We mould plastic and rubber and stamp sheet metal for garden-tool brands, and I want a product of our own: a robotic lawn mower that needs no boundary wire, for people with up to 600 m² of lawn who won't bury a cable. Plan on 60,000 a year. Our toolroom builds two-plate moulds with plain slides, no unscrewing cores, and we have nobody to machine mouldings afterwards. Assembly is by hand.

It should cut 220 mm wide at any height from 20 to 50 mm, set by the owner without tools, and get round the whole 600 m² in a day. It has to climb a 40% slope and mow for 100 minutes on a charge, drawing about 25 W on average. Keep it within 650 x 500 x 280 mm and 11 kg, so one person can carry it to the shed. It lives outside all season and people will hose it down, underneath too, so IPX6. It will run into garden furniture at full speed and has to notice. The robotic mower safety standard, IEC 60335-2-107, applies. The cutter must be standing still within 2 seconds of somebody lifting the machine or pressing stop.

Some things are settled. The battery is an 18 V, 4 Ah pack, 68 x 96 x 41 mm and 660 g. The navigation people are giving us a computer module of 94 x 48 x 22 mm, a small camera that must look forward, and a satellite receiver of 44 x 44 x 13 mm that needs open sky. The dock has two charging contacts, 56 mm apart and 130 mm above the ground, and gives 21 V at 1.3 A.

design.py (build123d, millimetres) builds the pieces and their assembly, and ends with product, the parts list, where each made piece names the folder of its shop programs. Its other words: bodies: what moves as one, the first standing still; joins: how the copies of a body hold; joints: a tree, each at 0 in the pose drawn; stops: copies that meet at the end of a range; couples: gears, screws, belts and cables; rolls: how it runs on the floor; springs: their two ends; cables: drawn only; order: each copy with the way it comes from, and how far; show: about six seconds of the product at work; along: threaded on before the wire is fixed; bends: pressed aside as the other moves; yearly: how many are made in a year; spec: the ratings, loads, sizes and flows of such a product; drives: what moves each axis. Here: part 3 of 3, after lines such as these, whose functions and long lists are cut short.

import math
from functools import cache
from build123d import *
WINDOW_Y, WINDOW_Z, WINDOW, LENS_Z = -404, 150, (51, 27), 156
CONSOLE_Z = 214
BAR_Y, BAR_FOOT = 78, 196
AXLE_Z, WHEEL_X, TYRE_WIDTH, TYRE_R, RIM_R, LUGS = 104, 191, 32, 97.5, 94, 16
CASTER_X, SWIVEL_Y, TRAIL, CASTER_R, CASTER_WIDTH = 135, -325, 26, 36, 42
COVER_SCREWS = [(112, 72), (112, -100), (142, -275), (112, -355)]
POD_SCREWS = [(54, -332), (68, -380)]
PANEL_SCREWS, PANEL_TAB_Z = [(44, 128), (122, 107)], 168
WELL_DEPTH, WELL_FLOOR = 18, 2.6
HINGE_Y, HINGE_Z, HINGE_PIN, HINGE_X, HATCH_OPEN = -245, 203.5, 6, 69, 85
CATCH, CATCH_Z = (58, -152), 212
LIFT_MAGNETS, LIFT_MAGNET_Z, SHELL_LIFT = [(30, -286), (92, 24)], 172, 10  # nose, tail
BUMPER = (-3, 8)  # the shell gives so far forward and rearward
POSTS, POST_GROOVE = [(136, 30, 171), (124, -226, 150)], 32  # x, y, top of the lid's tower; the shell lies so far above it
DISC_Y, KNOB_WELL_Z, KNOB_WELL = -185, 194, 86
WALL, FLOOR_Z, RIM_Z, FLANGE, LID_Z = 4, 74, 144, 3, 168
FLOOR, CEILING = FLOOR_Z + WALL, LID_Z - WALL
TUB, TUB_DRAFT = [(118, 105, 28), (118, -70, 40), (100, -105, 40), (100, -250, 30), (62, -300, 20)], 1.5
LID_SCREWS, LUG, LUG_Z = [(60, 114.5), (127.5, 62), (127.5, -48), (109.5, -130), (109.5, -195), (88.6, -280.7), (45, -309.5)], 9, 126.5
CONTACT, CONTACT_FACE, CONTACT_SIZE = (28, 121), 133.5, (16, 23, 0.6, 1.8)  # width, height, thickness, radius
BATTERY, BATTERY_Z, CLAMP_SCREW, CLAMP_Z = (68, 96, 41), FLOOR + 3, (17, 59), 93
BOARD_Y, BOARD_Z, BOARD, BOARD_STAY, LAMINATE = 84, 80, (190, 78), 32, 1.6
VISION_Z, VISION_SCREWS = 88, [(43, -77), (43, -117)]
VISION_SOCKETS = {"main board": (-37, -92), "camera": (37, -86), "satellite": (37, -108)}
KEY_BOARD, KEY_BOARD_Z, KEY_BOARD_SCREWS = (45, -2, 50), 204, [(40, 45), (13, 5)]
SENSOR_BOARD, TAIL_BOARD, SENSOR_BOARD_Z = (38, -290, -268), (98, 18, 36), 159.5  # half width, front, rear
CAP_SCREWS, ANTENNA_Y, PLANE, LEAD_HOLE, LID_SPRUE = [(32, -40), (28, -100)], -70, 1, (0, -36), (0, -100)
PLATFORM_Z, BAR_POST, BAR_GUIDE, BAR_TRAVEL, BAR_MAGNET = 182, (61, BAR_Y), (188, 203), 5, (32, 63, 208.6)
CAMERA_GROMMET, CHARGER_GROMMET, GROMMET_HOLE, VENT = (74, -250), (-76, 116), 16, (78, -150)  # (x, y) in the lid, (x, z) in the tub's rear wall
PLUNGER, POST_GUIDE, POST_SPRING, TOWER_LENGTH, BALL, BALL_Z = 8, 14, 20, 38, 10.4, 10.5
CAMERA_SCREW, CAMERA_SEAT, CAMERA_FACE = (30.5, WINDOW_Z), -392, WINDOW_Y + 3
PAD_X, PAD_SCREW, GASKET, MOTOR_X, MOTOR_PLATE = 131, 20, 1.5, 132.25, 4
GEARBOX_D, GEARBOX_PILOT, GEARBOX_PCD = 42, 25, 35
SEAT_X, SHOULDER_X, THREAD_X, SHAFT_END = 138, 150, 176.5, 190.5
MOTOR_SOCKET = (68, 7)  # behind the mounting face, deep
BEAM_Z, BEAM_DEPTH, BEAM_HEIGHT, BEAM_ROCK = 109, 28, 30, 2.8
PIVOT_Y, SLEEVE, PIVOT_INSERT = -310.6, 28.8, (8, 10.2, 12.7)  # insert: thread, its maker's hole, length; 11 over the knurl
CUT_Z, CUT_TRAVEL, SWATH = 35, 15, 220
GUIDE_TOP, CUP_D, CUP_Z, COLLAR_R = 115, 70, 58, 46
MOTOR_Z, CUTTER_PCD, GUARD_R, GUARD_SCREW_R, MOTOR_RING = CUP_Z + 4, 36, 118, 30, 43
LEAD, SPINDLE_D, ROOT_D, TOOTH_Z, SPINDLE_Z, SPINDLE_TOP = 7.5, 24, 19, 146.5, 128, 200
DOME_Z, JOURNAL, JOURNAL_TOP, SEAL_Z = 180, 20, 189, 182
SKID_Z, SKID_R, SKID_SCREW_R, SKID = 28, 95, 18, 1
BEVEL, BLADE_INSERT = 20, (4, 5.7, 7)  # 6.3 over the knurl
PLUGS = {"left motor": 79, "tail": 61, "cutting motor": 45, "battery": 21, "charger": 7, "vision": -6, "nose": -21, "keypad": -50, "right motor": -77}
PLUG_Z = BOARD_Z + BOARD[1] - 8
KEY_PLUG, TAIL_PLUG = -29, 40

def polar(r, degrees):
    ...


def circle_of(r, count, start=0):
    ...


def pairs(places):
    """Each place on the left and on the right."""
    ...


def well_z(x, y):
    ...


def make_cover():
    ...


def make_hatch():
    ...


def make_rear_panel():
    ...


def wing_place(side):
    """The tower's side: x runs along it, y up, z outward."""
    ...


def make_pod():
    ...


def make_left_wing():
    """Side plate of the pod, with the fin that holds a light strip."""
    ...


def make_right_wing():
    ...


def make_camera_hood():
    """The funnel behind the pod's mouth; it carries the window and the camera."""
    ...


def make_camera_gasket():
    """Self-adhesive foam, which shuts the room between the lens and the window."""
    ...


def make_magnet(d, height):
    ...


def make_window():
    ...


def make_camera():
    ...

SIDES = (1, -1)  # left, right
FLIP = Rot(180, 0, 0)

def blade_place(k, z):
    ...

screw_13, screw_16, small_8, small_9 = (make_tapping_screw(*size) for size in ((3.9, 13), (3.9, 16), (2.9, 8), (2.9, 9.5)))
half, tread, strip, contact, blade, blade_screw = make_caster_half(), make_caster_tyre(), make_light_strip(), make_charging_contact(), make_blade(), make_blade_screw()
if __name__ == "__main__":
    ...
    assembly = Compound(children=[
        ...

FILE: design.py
        *[Pos(x, y, LIFT_MAGNET_Z) * make_magnet(8, 6) for x, y in pairs(LIFT_MAGNETS)],  # Lift magnet
        *[Pos(x, y, CATCH_Z - 3) * make_magnet(8, 3) for x, y in pairs([CATCH])],  # Catch magnet
        Location() * make_hatch(),  # Hatch-1
        *[Pos(x, y, CATCH_Z) * make_magnet(6, 3) for x, y in pairs([CATCH])],  # Hatch magnet
        Location() * make_cover(),  # Cover-1
        Location() * make_pod(),  # Pod-1
        *[Pos(x, y, well_z(abs(x), y) - WELL_FLOOR) * FLIP * screw_13 for x, y in pairs(COVER_SCREWS + POD_SCREWS)],  # Cover screw
        wing_place(1) * make_left_wing(),  # Left wing-1
        wing_place(-1) * make_right_wing(),  # Right wing-1

        *[wing_place(side) * Pos(0, 1.5) * Rot(0, 0, 90 - 90 * side) * Rot(90, 0, 0) * strip for side in SIDES],  # Light strip
        Location() * make_camera_hood(),  # Camera hood-1
        Location() * make_window(),  # Window-1
        Pos(0, CAMERA_FACE, WINDOW_Z) * Rot(90, 0, 0) * make_camera_gasket(),  # Camera gasket-1
        Location() * make_camera(),  # Camera-1
        *[Pos(x, CAMERA_SEAT + 2, z) * Rot(-90, 0, 0) * small_9 for x, z in pairs([CAMERA_SCREW])],  # Camera screw
        Location() * make_rear_panel(),  # Rear panel-1
        *[Pos(x, y, PANEL_TAB_Z - 3.1) * FLIP * screw_16 for x, y in pairs(PANEL_SCREWS)],  # Panel screw
    ])


# ======== The product
UP, DOWN, AHEAD, BEHIND, LEFT, RIGHT = [0, 0, 1], [0, 0, -1], [0, -1, 0], [0, 1, 0], [1, 0, 0], [-1, 0, 0]
GREY, BLACK = "#59595b plastic", "#232325 plastic"
GEARMOTOR = "brushless geared motor 42 mm 18 V 15 W, 120:1 in three stages, Hall sensors, 8-way socket"
CUTTING_MOTOR = "brushless motor 50 mm 18 V 40 W 2400 rpm, Hall sensors, sealed ball bearings, keyed shaft"


def copies(name, first, last=None):
    """The first so many copies, or those from first to last."""
    return [f"{name}-{k}" for k in (range(first, last + 1) if last else range(1, first + 1))]


def put(what, way=None, travel=30, **words):
    return {"put": [what] if isinstance(what, str) else what, **({"from": way, "travel": travel} if way else {}), **words}


def tapped(d, pitch, places, z0, z1, male=False):
    return [{"male": male, "d": d, "pitch": pitch, "from": [x, y, z0], "to": [x, y, z1]} for x, y in places]


def rings(name, k):
    return [f"{name} bearing inner ring-{k}", f"{name} bearing outer ring-{k}"]


def drive_steps(k, side):
    out, back = [side, 0, 0], [-side, 0, 0]
    # The bearing is pressed into the bare flange, and the gearmotor's shaft slides through it, so that no force goes through the gearbox
    return [{"group": f"drive {k}", "steps": [put(f"Motor flange-{k}"), put(rings("Shaft", k), out), put([f"Gearmotor-{k}", f"Wheel shaft-{k}"], back, 70),
                                              put(copies("Gearmotor screw", 4 * k - 3, 4 * k), out), put(f"Lip seal-{k}", out, 60), put(f"Motor gasket-{k}", back, 100)]},
            put(f"@drive {k}", out, 100), put(copies("Flange screw", 4 * k - 3, 4 * k), out)]


def wheel_steps(k, side):
    out = [side, 0, 0]
    return [put(f"Wheel hub-{k}", out, 50), {"group": f"wheel {k}", "steps": [put(f"Drive wheel-{k}"), put(f"Tyre-{k}", in_place="poured")]},  # the tyre is injection-moulded over the wheel
            put(f"@wheel {k}", out, 50),
            put(f"Wheel washer-{k}", out), put(f"Wheel nut-{k}", out), put(f"Wheel cap-{k}", out)]


def caster_steps(k, side, stem):
    out, n = [side, 0, 0], 4 * k - 4
    return [{"group": f"caster wheel {k}", "steps": [put(f"Caster tyre-{k}"), put(f"Caster half-{2 * k - 1}", [1, 0, 0]), put(f"Caster half-{2 * k}", [-1, 0, 0]),
                                                     put(rings("Caster", n + 3), [1, 0, 0]), put(rings("Caster", n + 4), [-1, 0, 0])]},
            {"group": f"caster {k}", "steps": [put(stem), put(f"Circlip-{3 * k - 2}", UP, 45), put(f"Stem pin-{k}", BEHIND), put(f"@caster wheel {k}", out, 55), put(f"Circlip-{3 * k}", out)]},
            put(rings("Caster", n + 1), DOWN), put(rings("Caster", n + 2), UP), put(f"@caster {k}", DOWN, 45), put(f"Circlip-{3 * k - 1}", UP)]


def outward(side, way=(0, 0, 1)):
    place = wing_place(side)
    return [round(v, 4) for v in (place * Pos(*way)).position - place.position]


def cable(d, finish, plug, *points):
    """From a plug of the main board through points, or through points alone. A point is (x, y, z), then its direction and its body if they matter."""
    points = [((PLUGS[plug], BOARD_Y - 9, PLUG_Z), AHEAD), *points] if plug else points
    points = [p if isinstance(p[0], tuple) else (p,) for p in points]
    through = []
    for k, (at, *more) in enumerate(points):
        way = more[0] if more else [round(v, 3) for v in (Vector(points[k + 1][0]) - Vector(points[k - 1][0])).normalized()]
        through.append([more[1] if len(more) > 1 else "frame", list(at), way])
    return {"d": d, "finish": f"{finish} rubber", "through": through}


def loop(x, y, r, start, *heights):
    """A service loop about (x, y), anticlockwise from the angle start, with a height for each quarter turn."""
    on_circle = lambda degrees, radius: [round(v, 3) for v in polar(radius, degrees)]
    return [((x + u, y + v, z), [*on_circle(start + 90 * k + 90, 1), round((heights[-1] - heights[0]) / (len(heights) - 1) / (r * math.pi / 2), 2)])
            for k, z in enumerate(heights) for u, v in [on_circle(start + 90 * k, r)]]


def vision_socket(name):
    x, y = VISION_SOCKETS[name]
    return (x, y, VISION_Z + 6), RIGHT if x > 0 else LEFT


MADE = {
    "Shell": ("ASA", GREY), "Cover": ("ASA", "#484b53 gloss plastic"), "Hatch": ("ASA", GREY), "Rear panel": ("ASA", GREY), "Pod": ("ASA", GREY),
    "Left wing": ("ASA", GREY), "Right wing": ("ASA", GREY), "Light strip": ("PC", "#f2a57c plastic"), "Camera hood": ("ASA", GREY),
    "Antenna cap": ("ASA", GREY), "Cap gasket": ("foam", "black rubber"), "Ground plane": ("galvanised steel DX51D", "zinc steel"), "Keypad": ("rubber EPDM", "#66666a rubber"),
    "Lamp window": ("PC", "#4a4a4e gloss plastic"), "Camera gasket": ("foam", "black rubber"),
    "Stop bar": ("ASA", "#d5452b plastic"), "Stop spring": ("stainless steel 304", "stainless steel"),
    "Tub": ("PP-GF30", BLACK), "Lid": ("ASA", "#3a3a3c plastic"), "Battery pad": ("foam", "black rubber"), "Battery clamp": ("PP-GF30", BLACK),
    "Charging contact": ("phosphor bronze", "nickel"), "Main board": ("FR4", "green"), "Key board": ("FR4", "green"), "Sensor board": ("FR4", "green"), "Tail board": ("FR4", "green"),
    "Post spring": ("stainless steel 304", "stainless steel"), "Post head": ("acetal (POM)", BLACK), "Post grommet": ("rubber EPDM", "black rubber"),
    "Motor gasket": ("rubber EPDM", "black rubber"), "Motor flange": ("PA6-GF30", BLACK), "Wheel hub": ("sintered steel", "zinc steel"),
    "Drive wheel": ("PP-GF30", "#a9a9ab plastic"), "Tyre": ("TPE", "black rubber"), "Wheel cap": ("ASA", GREY),
    "Beam": ("PA6-GF30", BLACK), "Pivot sleeve": ("stainless steel 304", "stainless steel"), "Left stem": ("steel C45", "zinc steel"), "Right stem": ("steel C45", "zinc steel"),
    "Caster half": ("PA6-GF30", "#3a3a3c plastic"), "Caster tyre": ("TPE", "black rubber"),
    "Bellows": ("rubber EPDM", "black rubber"), "Motor cup": ("PA6-GF30", BLACK), "Yoke": ("PA6-GF30", BLACK), "Spindle": ("acetal (POM)", "white plastic"),
    "Knob": ("ASA", "#3a3a3c plastic"), "Detent": ("acetal (POM)", BLACK), "Guard": ("PP-GF30", BLACK), "Disc hub": ("aluminium 6061-T6", "aluminium"), "Disc": ("PA6-GF30", BLACK),
    "Blade": ("steel C45", "steel"), "Blade screw": ("bolt steel 23MnB4", "zinc steel"), "Skid hub": ("PA6-GF30", BLACK), "Skid plate": ("galvanised steel DX51D", "zinc steel"),
}
STANDARD = {  # Tapping screws are stainless. Machine screws and the pivot bolt have a locking and sealing patch, which is not drawn
    "TAPPING 3.9x16": ["Lid screw", "Clamp screw", "Cap screw", "Flange screw", "Panel screw"],
    "TAPPING 3.9x13": ["Contact screw", "Stop screw", "Yoke screw", "Knob screw", "Guard screw", "Post screw", "Cover screw"],
    "TAPPING 2.9x9.5": ["Vision screw", "Detent screw", "Camera screw"], "TAPPING 2.9x8": ["Board screw", "Skid screw"],
    "ISO7380 M4x10": ["Gearmotor screw", "Cutting motor screw"], "ISO7380 M4x8": ["Disc screw"], "ISO7380 M5x10": ["Shaft screw"], "ISO4017 M8x40": ["Pivot bolt"],
    "ISO7040 M8": ["Wheel nut"], "ISO7089 M5": ["Shaft washer"], "ORING 17x2": ["Spindle O-ring"], "ORING 43x2": ["Motor O-ring"],
    "MAGNET 6x3": ["Hatch magnet"], "MAGNET 8x3": ["Catch magnet"], "MAGNET 8x6": ["Lift magnet"], "MAGNET 10x5": ["Stop magnet"],
    "BEARING 6801": ["Shaft bearing inner ring", "Shaft bearing outer ring"],
}
UNITS = {  # what is bought, material, finish, grams
    "Gearmotor": (GEARMOTOR, "steel", "steel", 600), "Wheel shaft": (GEARMOTOR, "steel", "steel", 50),
    "Cutting motor": (CUTTING_MOTOR, "steel", "zinc steel", 420), "Cutting shaft": (CUTTING_MOTOR, "steel", "steel", 32),
    **{f"{name} bearing {ring} ring": ("ball bearing 608-2RS, 8 x 22 x 7", "steel", "steel", grams) for name in ("Caster", "Skid") for ring, grams in (("inner", 4), ("outer", 8))},
    "Battery": ("lithium-ion battery pack 18 V 4 Ah, 5S2P, with protection board and thermistor", "PVC", "#2866c8 plastic", 660),
    "Vision module": ("vision and navigation computer module 5 V 4 W with heat spreader", "aluminium", "black paint", 130),
    "Satellite receiver": ("RTK satellite receiver with patch antenna 5 V 0.4 W, on an adhesive pad", "ceramic", "#d9cdb0 plastic", 55),
    "Camera": ("sealed camera module 5 V 0.6 W, IP67, with a sealed plug", "PC", "black plastic", 30), "Window": ("toughened cover glass 51 x 27 x 1.1", "glass", "clear", 4),
    "Cord seal": ("EPDM foam cord 4 mm", "foam", "black rubber", 8), "Lip seal": ("shaft seal 12 x 21 x 4 NBR", "rubber NBR", "black rubber", 2),
    "Cable grommet": ("harness grommet 4 x 16 EPDM, moulded onto its lead", "rubber EPDM", "black rubber", 2.5), "Vent": ("snap-in vent 9 mm with PTFE membrane and sealing ring", "PA6", "black plastic", 1),
    "Circlip": ("circlip DIN 471 8 x 0.8, stainless", "stainless steel 304", "stainless steel", 0.2), "Bellows tie": ("cable tie 4.8 x 360", "PA6", "black plastic", 2),
    "Stem pin": ("spring pin ISO 8752 2 x 12, stainless", "stainless steel 304", "stainless steel", 0.2),
    "Pivot insert": ("knurled heat-set insert M8 x 12.7", "brass C360", "brass", 3.5), "Blade insert": ("knurled heat-set insert M4 x 7 with a head", "brass C360", "brass", 1),
    **dict.fromkeys(("Stop washer", "Post washer"), ("large washer ISO 7093 4.3 x 12 x 1, stainless", "stainless steel 304", "stainless steel", 0.8)),
    "Wheel washer": ("large washer ISO 7093 8.4 x 24 x 2", "steel", "zinc steel", 6), "Pivot washer": ("large washer ISO 7093 8.4 x 24 x 2", "steel", "zinc steel", 6),
}
THREADS = {
    "Gearmotor": tapped(4, 0.7, circle_of(GEARBOX_PCD / 2, 4), 0, -9), "Wheel shaft": tapped(8, 1.25, [(0, 0)], THREAD_X - MOTOR_X, SHAFT_END - MOTOR_X, True),
    "Cutting motor": tapped(4, 0.7, circle_of(CUTTER_PCD / 2, 4, 45), 0, 8), "Cutting shaft": tapped(5, 0.8, [(0, 0)], SKID_Z + 0.5, SKID_Z + 12.5),
    "Blade screw": tapped(4, 0.7, [(0, 0)], 0, -6, True), "Blade insert": tapped(4, 0.7, [(0, 0)], -1, -BLADE_INSERT[2]), "Pivot insert": tapped(8, 1.25, [(0, 0)], -1, -PIVOT_INSERT[2]),
}
pieces = {name: {"folder": name.lower().replace(" ", "_"), "material": material, "finish": finish} for name, (material, finish) in MADE.items()}
pieces |= {name: {"bought": size} for size, names in STANDARD.items() for name in names}
pieces |= {name: {"bought": size, "finish": "zinc flake steel"} for size, names in STANDARD.items() if size.startswith("ISO7380") for name in names}
pieces |= {name: dict(zip(("bought", "material", "finish", "grams"), unit)) for name, unit in UNITS.items()}
for name, threads in THREADS.items():
    pieces[name]["threads"] = threads
pieces["Detent"]["flexible"] = pieces["Circlip"]["flexible"] = True

bodies = {"frame": ["Tub-1"]}
joins = [["Vent-1", "Lid-1", "snap"], ["Keypad-1", "Lid-1", "glue"], ["Lamp window-1", "Lid-1", "glue"], ["Cable grommet-1", "Lid-1", "snap"], ["Cable grommet-2", "Tub-1", "snap"],
         ["Satellite receiver-1", "Ground plane-1", "glue"],
         ["Camera hood-1", "Pod-1", "glue"], ["Window-1", "Camera hood-1", "glue"], ["Camera gasket-1", "Camera hood-1", "glue"],
         ["Bellows-1", "Bellows tie-1", "clamp"], ["Bellows-1", "Bellows tie-2", "clamp"], ["Bellows-1", "Tub-1", "clamp"],
         ["Skid bearing outer ring-1", "Skid hub-1", "press"]]
joins += [["Pivot insert-1", "Tub-1", "press"], *([f"Blade insert-{k}", "Disc-1", "press"] for k in (1, 2, 3))]  # pressed in hot, so that the plastic fills their knurls
joins += [join for k in (1, 2, 3, 4) for join in ([f"Post grommet-{k}", "Shell-1", "snap"], [f"Lift magnet-{k}", "Shell-1", "glue"])]
joints = [{"name": "beam", "type": "hinge", "on": "frame", "moves": "beam", "at": [0, SWIVEL_Y, BEAM_Z], "axis": BEHIND, "range": [-BEAM_ROCK, BEAM_ROCK], "holds_by": "load", "lifted": True}]
bodies["beam"] = ["Beam-1"]
for k, side, name in ((1, 1, "left"), (2, -1, "right")):
    n, stem, wing = 4 * k - 4, f"{name.title()} stem-1", f"{name.title()} wing-1"
    bodies[f"{name} wheel"] = [f"{piece}-{k}" for piece in ("Wheel shaft", "Shaft bearing inner ring", "Wheel hub", "Drive wheel", "Tyre", "Wheel washer", "Wheel nut", "Wheel cap")]
    bodies["beam"] += copies("Caster bearing outer ring", n + 1, n + 2)
    bodies[f"{name} swivel"] = [stem, *copies("Caster bearing inner ring", n + 1, n + 4), *copies("Circlip", 3 * k - 2, 3 * k), f"Stem pin-{k}"]
    bodies[f"{name} caster"] = [*copies("Caster half", 2 * k - 1, 2 * k), f"Caster tyre-{k}", *copies("Caster bearing outer ring", n + 3, n + 4)]
    joins.append([f"Shaft bearing inner ring-{k}", f"Wheel shaft-{k}", "glue"])  # medium-strength bearing retaining compound, steel on steel, keeps the ring from creeping
    joins += [[f"Shaft bearing outer ring-{k}", f"Motor flange-{k}", "press"], [f"Lip seal-{k}", f"Motor flange-{k}", "press"],
              [f"Tyre-{k}", f"Drive wheel-{k}", "overmould"], [f"Wheel cap-{k}", f"Drive wheel-{k}", "snap"], [*copies("Caster half", 2 * k - 1, 2 * k), "weld"],
              [f"Caster tyre-{k}", f"Caster half-{2 * k}", "press"], [wing, "Pod-1", "glue"], [f"Light strip-{k}", wing, "glue"],
              [f"Stop magnet-{k}", "Stop bar-1", "glue"], [f"Hatch magnet-{k}", "Hatch-1", "glue"], [f"Catch magnet-{k}", "Shell-1", "glue"]]
    for j, seat in enumerate(["Beam-1", "Beam-1", *copies("Caster half", 2 * k - 1, 2 * k)], n + 1):
        joins.append([f"Caster bearing outer ring-{j}", seat, "press"])
    joins += [[f"Stem pin-{k}", stem, "press"], *([clip, stem, "snap"] for clip in copies("Circlip", 3 * k - 2, 3 * k))]
    joints += [{"name": f"{name} wheel", "type": "hinge", "on": "frame", "moves": f"{name} wheel", "at": [side * SEAT_X, 0, AXLE_Z], "axis": [1, 0, 0]},
               {"name": f"{name} swivel", "type": "hinge", "on": "beam", "moves": f"{name} swivel", "at": [side * CASTER_X, SWIVEL_Y, BEAM_Z], "axis": UP},
               {"name": f"{name} caster", "type": "hinge", "on": f"{name} swivel", "moves": f"{name} caster", "at": [side * CASTER_X, SWIVEL_Y + TRAIL, CASTER_R], "axis": [1, 0, 0]}]
bodies |= {
    "knob": ["Spindle-1", "Spindle O-ring-1", "Knob-1", "Knob screw-1"],
    "cutting unit": ["Motor cup-1", "Motor O-ring-1", "Cutting motor-1", "Yoke-1", "Guard-1", *copies("Cutting motor screw", 4), *copies("Yoke screw", 3), *copies("Guard screw", 3)],
    "disc": ["Cutting shaft-1", "Disc hub-1", "Disc-1", "Skid bearing inner ring-1", "Shaft washer-1", "Shaft screw-1", *copies("Disc screw", 3), *copies("Blade insert", 3), *copies("Blade screw", 3)],
    "skid plate": ["Skid bearing outer ring-1", "Skid hub-1", "Skid plate-1", *copies("Skid screw", 3)],
    **{f"blade {k}": [f"Blade-{k}"] for k in (1, 2, 3)},
    "plungers": [copy for name in ("Post head", "Post washer", "Post screw") for copy in copies(name, 4)],
    "shell": ["Shell-1", "Cover-1", "Pod-1", "Left wing-1", "Right wing-1", "Camera hood-1", "Window-1", "Camera gasket-1", "Camera-1", "Rear panel-1", *copies("Cover screw", 12),
              *(copy for name in ("Light strip", "Camera screw", "Catch magnet") for copy in copies(name, 2)),
              *(copy for name in ("Post grommet", "Lift magnet", "Panel screw") for copy in copies(name, 4))],
    "hatch": ["Hatch-1", *copies("Hatch magnet", 2)], "stop bar": ["Stop bar-1", *copies("Stop magnet", 2)],
}
KNOB_TURN = 360 * CUT_TRAVEL / LEAD
joints += [
    {"name": "knob", "type": "hinge", "on": "frame", "moves": "knob", "at": [0, DISC_Y, SEAL_Z], "axis": UP, "range": [-KNOB_TURN, KNOB_TURN], "holds_by": ["Detent-1", "Knob-1"]},
    {"name": "cutting height", "type": "slide", "on": "frame", "moves": "cutting unit", "at": [0, DISC_Y, GUIDE_TOP], "axis": UP, "range": [-CUT_TRAVEL, CUT_TRAVEL]},
    {"name": "disc", "type": "hinge", "on": "cutting unit", "moves": "disc", "at": [0, DISC_Y, MOTOR_Z], "axis": UP},
    {"name": "skid plate", "type": "hinge", "on": "disc", "moves": "skid plate", "at": [0, DISC_Y, SKID_Z], "axis": UP},
    *[{"name": f"blade {k + 1}", "type": "hinge", "on": "disc", "moves": f"blade {k + 1}", "at": list(blade_place(k, CUT_Z).position), "axis": UP} for k in range(3)],
    {"name": "shell lift", "type": "slide", "on": "frame", "moves": "plungers", "at": list(POSTS[1]), "axis": UP, "range": [0, SHELL_LIFT]},
    {"name": "bumper", "type": "slide", "on": "plungers", "moves": "shell", "at": [0, DISC_Y, KNOB_WELL_Z], "axis": BEHIND, "range": list(BUMPER)},
    {"name": "hatch", "type": "hinge", "on": "shell", "moves": "hatch", "at": [0, HINGE_Y, HINGE_Z], "axis": [1, 0, 0], "range": [0, HATCH_OPEN], "holds_by": "hand"},
    {"name": "stop bar", "type": "slide", "on": "frame", "moves": "stop bar", "at": [0, BAR_Y, BAR_FOOT], "axis": DOWN, "range": [0, BAR_TRAVEL]},
]

order = [
    put("Tub-1"), put("Pivot insert-1", AHEAD), put("Cable grommet-2", BEHIND), *drive_steps(1, 1), *drive_steps(2, -1),
    put("Battery pad-1", UP, 80), put("Battery-1", UP, 80), put("Battery clamp-1", UP, 60), put(copies("Clamp screw", 4), UP, 70),
    put("Vision module-1", UP, 70), put(copies("Vision screw", 4), UP, 70), put("Main board-1", UP, 80),
    put("Bellows-1", UP, 80), put("Bellows tie-1", in_place="tied"),
    {"group": "cutting unit", "steps": [put("Motor cup-1"), put("Motor O-ring-1", UP, 90), put(["Cutting motor-1", "Cutting shaft-1"], UP, 125), put(copies("Cutting motor screw", 4), DOWN), put("Yoke-1", UP), put(copies("Yoke screw", 3), UP),
                                        put("Spindle-1", UP, 37.5, lead=LEAD, at=[0, DISC_Y, 0]), put("Spindle O-ring-1", UP)]},
    put("@cutting unit", UP, 125), put("Bellows tie-2", in_place="tied"), put("Cord seal-1", UP),
    {"group": "lid", "steps": [
        put("Lid-1"), put(["Cable grommet-1", "Vent-1", "Keypad-1"], UP), put("Lamp window-1", UP), put(["Key board-1", "Sensor board-1"], DOWN, 75), put(copies("Board screw", 6), DOWN, 75),
        put("Tail board-1", DOWN, 40), put(copies("Board screw", 7, 8), DOWN, 40),
        put("Ground plane-1", UP), put("Satellite receiver-1", UP), put("Cap gasket-1", UP), put("Antenna cap-1", UP), put(copies("Cap screw", 4), DOWN, 90),
        put(copies("Stop spring", 2), UP), {"group": "stop bar", "steps": [put("Stop bar-1"), put(copies("Stop magnet", 2), DOWN)]}, put("@stop bar", UP),
        put(copies("Stop washer", 2), UP), put(copies("Stop screw", 2), UP, 40),
        put(copies("Post head", 4), UP, 45), put(copies("Post spring", 4), DOWN, 50), put(copies("Post washer", 4), DOWN), put(copies("Post screw", 4), DOWN, 40)]},
    put("@lid", UP, 70), put(copies("Lid screw", 2 * len(LID_SCREWS)), UP), put("Knob-1", UP), put("Knob screw-1", UP), put("Detent-1", [1, 0, 0]), put(copies("Detent screw", 2), UP),
    put(copies("Charging contact", 2), UP), put(copies("Contact screw", 2), UP),
    {"group": "beam", "steps": [put("Beam-1"), *caster_steps(1, 1, "Left stem-1"), *caster_steps(2, -1, "Right stem-1")]},
    put("Pivot sleeve-1", AHEAD), put("@beam", AHEAD, 60), put("Pivot washer-1", AHEAD), put("Pivot bolt-1", AHEAD, 50),
    put("Guard-1", DOWN, 40), put(copies("Guard screw", 3), DOWN, 45),
    {"group": "disc", "steps": [put("Disc-1"), put(copies("Blade insert", 3), UP), put("Disc hub-1", UP), put(copies("Disc screw", 3), DOWN), put(copies("Blade", 3), DOWN), put(copies("Blade screw", 3), DOWN)]},
    put("@disc", DOWN, 35),
    {"group": "skid plate", "steps": [put("Skid hub-1"), put(rings("Skid", 1), DOWN), put("Skid plate-1", DOWN), put(copies("Skid screw", 3), DOWN)]},
    put("@skid plate", DOWN), put("Shaft washer-1", DOWN), put("Shaft screw-1", DOWN), *wheel_steps(1, 1), *wheel_steps(2, -1),
    {"group": "shell", "steps": [
        put("Shell-1"), put(copies("Post grommet", 4), DOWN), put([*copies("Lift magnet", 4), *copies("Catch magnet", 2)], UP, 60),
        {"group": "hatch", "steps": [put("Hatch-1"), put(copies("Hatch magnet", 2), DOWN)]}, put("@hatch", UP), put("Cover-1", UP, 40),
        {"group": "pod", "steps": [
            put("Pod-1"), put("Left wing-1", outward(1)), put("Right wing-1", outward(-1)), put("Light strip-1", outward(1)), put("Light strip-2", outward(-1)),
            {"group": "camera", "steps": [put("Camera hood-1"), put("Window-1", AHEAD), put("Camera gasket-1", BEHIND), put("Camera-1", BEHIND), put(copies("Camera screw", 2), BEHIND)]},
            put("@camera", path=[[0, 8, 0], [0, 0, -70]])]},
        put("@pod", UP, 80), put(copies("Cover screw", 12), DOWN), put("Rear panel-1", BEHIND, 40), put(copies("Panel screw", 4), DOWN)]},
    put("@shell", UP, 200),
]

product = {
    "name": "Robotic lawn mower",
    "yearly": 60000,
    "pieces": pieces,
    "bodies": bodies,
    "joins": joins,
    "joints": joints,
    "stops": [{"joint": "cutting height", "at": -CUT_TRAVEL, "between": ["Motor cup-1", "Tub-1"]}, {"joint": "cutting height", "at": CUT_TRAVEL, "between": ["Yoke-1", "Spindle-1"]},
              *[{"joint": "beam", "at": side * BEAM_ROCK, "between": ["Beam-1", "Tub-1"]} for side in SIDES],
              {"joint": "stop bar", "at": 0, "between": ["Stop bar-1", "Stop washer-1"]}, {"joint": "stop bar", "at": BAR_TRAVEL, "between": ["Stop bar-1", "Lid-1"]},
              {"joint": "shell lift", "at": 0, "between": ["Post head-1", "Lid-1"]}, {"joint": "shell lift", "at": SHELL_LIFT, "between": ["Post washer-1", "Lid-1"]},
              {"joint": "bumper", "at": BUMPER[0], "between": ["Rear panel-1", "Tub-1"]}, {"joint": "bumper", "at": BUMPER[1], "between": ["Shell-1", "Lid-1"]},
              {"joint": "hatch", "at": 0, "between": ["Hatch magnet-1", "Catch magnet-1"]}, {"joint": "hatch", "at": HATCH_OPEN, "between": ["Hatch-1", "Shell-1"]}],
    "couples": [{"follows": "cutting height", "drive": "knob", "ratio": -LEAD / 360, "between": ["Yoke-1", "Spindle-1"]}],
    "bends": [["Detent-1", "Knob-1"], ["Bellows-1", "Motor cup-1"], *([f"Post grommet-{k}", f"Post head-{k}"] for k in (1, 2, 3, 4))],
    "springs": [*[{"copy": f"Stop spring-{k}", "from": ["frame", [x, y, PLATFORM_Z]], "to": ["stop bar", [x, y, BAR_FOOT]]} for k, (x, y) in enumerate(pairs([BAR_POST]), 1)],
                *[{"copy": f"Post spring-{k}", "from": ["plungers", [x, y, z - POST_GUIDE - POST_SPRING]], "to": ["frame", [x, y, z - POST_GUIDE]]} for k, (x, y, z) in enumerate(pairs(POSTS), 1)]],
    "drives": [*[{"joint": f"{name} wheel", "by": [f"Gearmotor-{k}", f"Wheel shaft-{k}"], "rated": 2.4, "peak": 4.5, "speed": 228} for k, name in ((1, "left"), (2, "right"))],
               {"joint": "disc", "by": ["Cutting motor-1", "Cutting shaft-1"], "rated": 0.1, "peak": 0.15, "speed": 14400}],
    "rolls": {"along": AHEAD, "wheels": [["left wheel", "Tyre-1"], ["right wheel", "Tyre-2"], ["left caster", "Caster tyre-1"], ["right caster", "Caster tyre-2"]]},
    # Rails: 18 V from the pack through the 7 A fuse and the main switch (1.4 A mowing, 6.5 A peak); 5 V 2 A from the step-down converter; 3.3 V 0.5 A from the regulator;
    #   21 V 1.3 A from the dock's contacts, through a fuse, a diode, the charge switch and a shunt to the pack.
    # On and off: the on/off key closes the main switch, and the controller holds it until the key is pressed again or the pack is low. Off, the pack gives under 0.1 mA.
    # Charging: the controller sees the dock's voltage, the current and the pack's thermistor. It charges between 0 and 45 deg C, until the current has fallen to 0.2 A.
    #   Two coils on the main board find the loop in the dock's plate.
    # Each wheel motor (1.5 A peak) and the cutting motor (2.5 A peak) has a DRV8313 bridge and an 8-core cable: three phases, 5 V, ground, three Hall signals, each pulled up and filtered on the main board.
    #   Each is braked by three 35 A transistors that short its windings past the bridge; the pack holds them on whenever the drives are not armed.
    #   The disc (25 J) draws 8.6 A at first, loses two thirds of its speed in 0.4 s and stands within 1.5 s. There are no mechanical brakes.
    # Stop bar: two Hall switches on the key board, with the five keys and three lamps, on a 10-core cable. They see 5 to 6 mT, which reverses when the bar is pressed, and open within 3.8 mm.
    # Lift: two Hall switches on the sensor board (6-core cable) and two on the tail board (4-core cable). They see about 15 mT, and 4 mT with their end of the shell lifted.
    #   Stop and lift form two channels, each with a latch. One switch, or a broken wire, clears its latch; that shuts off all three bridges and sets the brakes,
    #   whatever the processors do, and only the start key sets it again. The controller reads both channels, and clears both if they differ or the mower tilts.
    #   The stop bar acts at once. A lift acts after about 0.2 s, so that the shell's jump in a collision does not latch the mower off.
    # Bump: two linear Hall sensors on the sensor board read the shift of the nose magnets as the shell gives on its rubber columns (20 N/mm, 8 mm).
    # Vision module: 5 V 1 A and a serial line, 4-core cable. It feeds the camera and the satellite receiver through their own shielded leads.
    # Inertial sensor, Wi-Fi and Bluetooth module and sounder stand on the main board; the sounder is heard through the chassis wall. There is no fan, and the orange strips are unlit trim.
    # The lid's leads have loops, so that they are plugged in with the lid held 150 above the tub; the camera's lets the shell rise 200. The gearmotors are plugged in once they are in the tub.
    # Each lead ends in a keyed plug, or in a ring terminal under a contact's screw; plugs, terminals and ties are not drawn
    "cables": [
        cable(5, "red", "battery", (27, 48, 144), ((28, 30, BATTERY_Z + BATTERY[2]), DOWN)),
        *[cable(5, "yellow", plug, (side * 72, 26, 148), ((side * (MOTOR_X - MOTOR_SOCKET[0]), 0, AXLE_Z + GEARBOX_D / 2 - MOTOR_SOCKET[1]), DOWN)) for side, plug in ((1, "left motor"), (-1, "right motor"))],
        cable(5, "blue", "cutting motor", (46, 20, 143), (54, -40, 134), (78, -95, 120), (78, -132, 122), ((52, DISC_Y + 30, 146), [-0.85, -0.5, 0.15], "cutting unit"),
              ((36, DISC_Y + 21, 146), [-0.85, -0.5, -0.15], "cutting unit"), ((18, DISC_Y + 10, 122), DOWN, "cutting unit"), ((18, DISC_Y + 10, MOTOR_Z + 46), DOWN, "cutting unit")),
        cable(3.5, "grey", "keypad", (-46, 20, 149), ((-38, -64, 146), AHEAD), ((-35, -91, 173), UP), ((-32, -64, 200), BEHIND), ((KEY_PLUG, -30, 201), BEHIND), ((KEY_PLUG, KEY_BOARD[1], KEY_BOARD_Z + 2), BEHIND)),
        cable(3.5, "grey", "nose", (-24, 40, 142), (-45, -5, 134), (-76, -60, 120), (-82, -125, 96), (-80, -190, 116), (-66, -234, 146), ((-26, -246, 159), LEFT), ((0, SENSOR_BOARD[2], SENSOR_BOARD_Z + 2), AHEAD)),
        cable(3.5, "grey", "tail", (58, 25, 151), ((70, -48, 152), AHEAD), ((55, -64, 154), RIGHT), ((TAIL_PLUG, -48, 157), BEHIND), ((TAIL_PLUG, TAIL_BOARD[1], SENSOR_BOARD_Z + 2), BEHIND)),
        cable(4, "black", "vision", (-10, 30, 142), (-24, -20, 138), (-48, -54, 122), (-58, -78, 104), vision_socket("main board")),
        cable(3, "black", None, ((0, ANTENNA_Y + 22, CONSOLE_Z + 5), BEHIND), ((0, LEAD_HOLE[1] + 1.5, CONSOLE_Z - 7), DOWN), *loop(0, -82, 22, 180, 176, 170, 160, 150, 140, 130),
              ((42, -108, 122), [1, 0, -0.2]), ((55, -108, 107), DOWN), vision_socket("satellite")),
        cable(4, "black", None, ((0, CAMERA_SEAT + 8, WINDOW_Z), BEHIND, "shell"), *loop(0, -342, 21, 0, 143, 139, 137, 139), (30, -344, 149), (41, -319, 163), (58, -297, 178), ((70, -267, 187), [0.25, 0.97, 0]),
              ((*CAMERA_GROMMET, LID_Z + 3), DOWN), ((*CAMERA_GROMMET, CEILING - 3), DOWN), (75, -236, 118), (76, -200, 98), ((84, -66, 98), BEHIND), ((70, -51, 97), RIGHT), ((56, -66, 96), AHEAD), vision_socket("camera")),
        cable(4, "black", "charger", ((-4, 58, 160), [-0.75, 0, 0.65]), (-28, 63, 170), (-47, 79, 168), ((-58, 88, 154), [-0.5, 0.1, -0.85]), ((-70, 87.2, 131), [-0.4, 0, -0.92]),
              ((CHARGER_GROMMET[0], TUB[0][1] - 4, CHARGER_GROMMET[1]), BEHIND), ((CHARGER_GROMMET[0], TUB[0][1] + 3, CHARGER_GROMMET[1]), BEHIND)),
        *[cable(2, colour, None, ((CHARGER_GROMMET[0] - side, TUB[0][1] + 3, CHARGER_GROMMET[1]), BEHIND), ((CHARGER_GROMMET[0] - side * 1.5, 121, 130), UP), ((-60, 123, 150 + side * 2), LEFT), *over,
                ((side * CONTACT[0] - 6, CONTACT[1], RIM_Z + 1.7), [1, 0, -0.2])) for side, colour, over in ((1, "red", [((-20, 122, 152), LEFT)]), (-1, "black", []))],
    ],
    "order": order,
    "show": [
        {"move": {"hatch": HATCH_OPEN}, "seconds": 0.7}, {"move": {"knob": KNOB_TURN * 0.75}, "seconds": 0.9}, {"move": {"hatch": 0}, "seconds": 0.5},
        {"move": {"roll": 750, "disc": -2880}, "seconds": 1.8, "steady": True},
        {"move": {"bumper": BUMPER[1] - 1, "disc": -3240}, "seconds": 0.2, "steady": True},
        {"move": {"bumper": 0, "left swivel": 60, "right swivel": 60, "disc": -4320}, "seconds": 0.7, "steady": True},
        {"move": {"left swivel": 0, "right swivel": 0, "roll": 1050, "disc": -5400}, "seconds": 0.7, "steady": True},
        {"move": {"stop bar": BAR_TRAVEL}, "seconds": 0.3}, {"move": {"stop bar": 0}, "seconds": 0.3},
    ],
    "spec": {"size": [590, 450, 250], "grams": 9900, "volts": 18, "watts": 25, "ip": 46, "run_hours": 1.67},  # the rating is IPX6, without a figure for solids
}
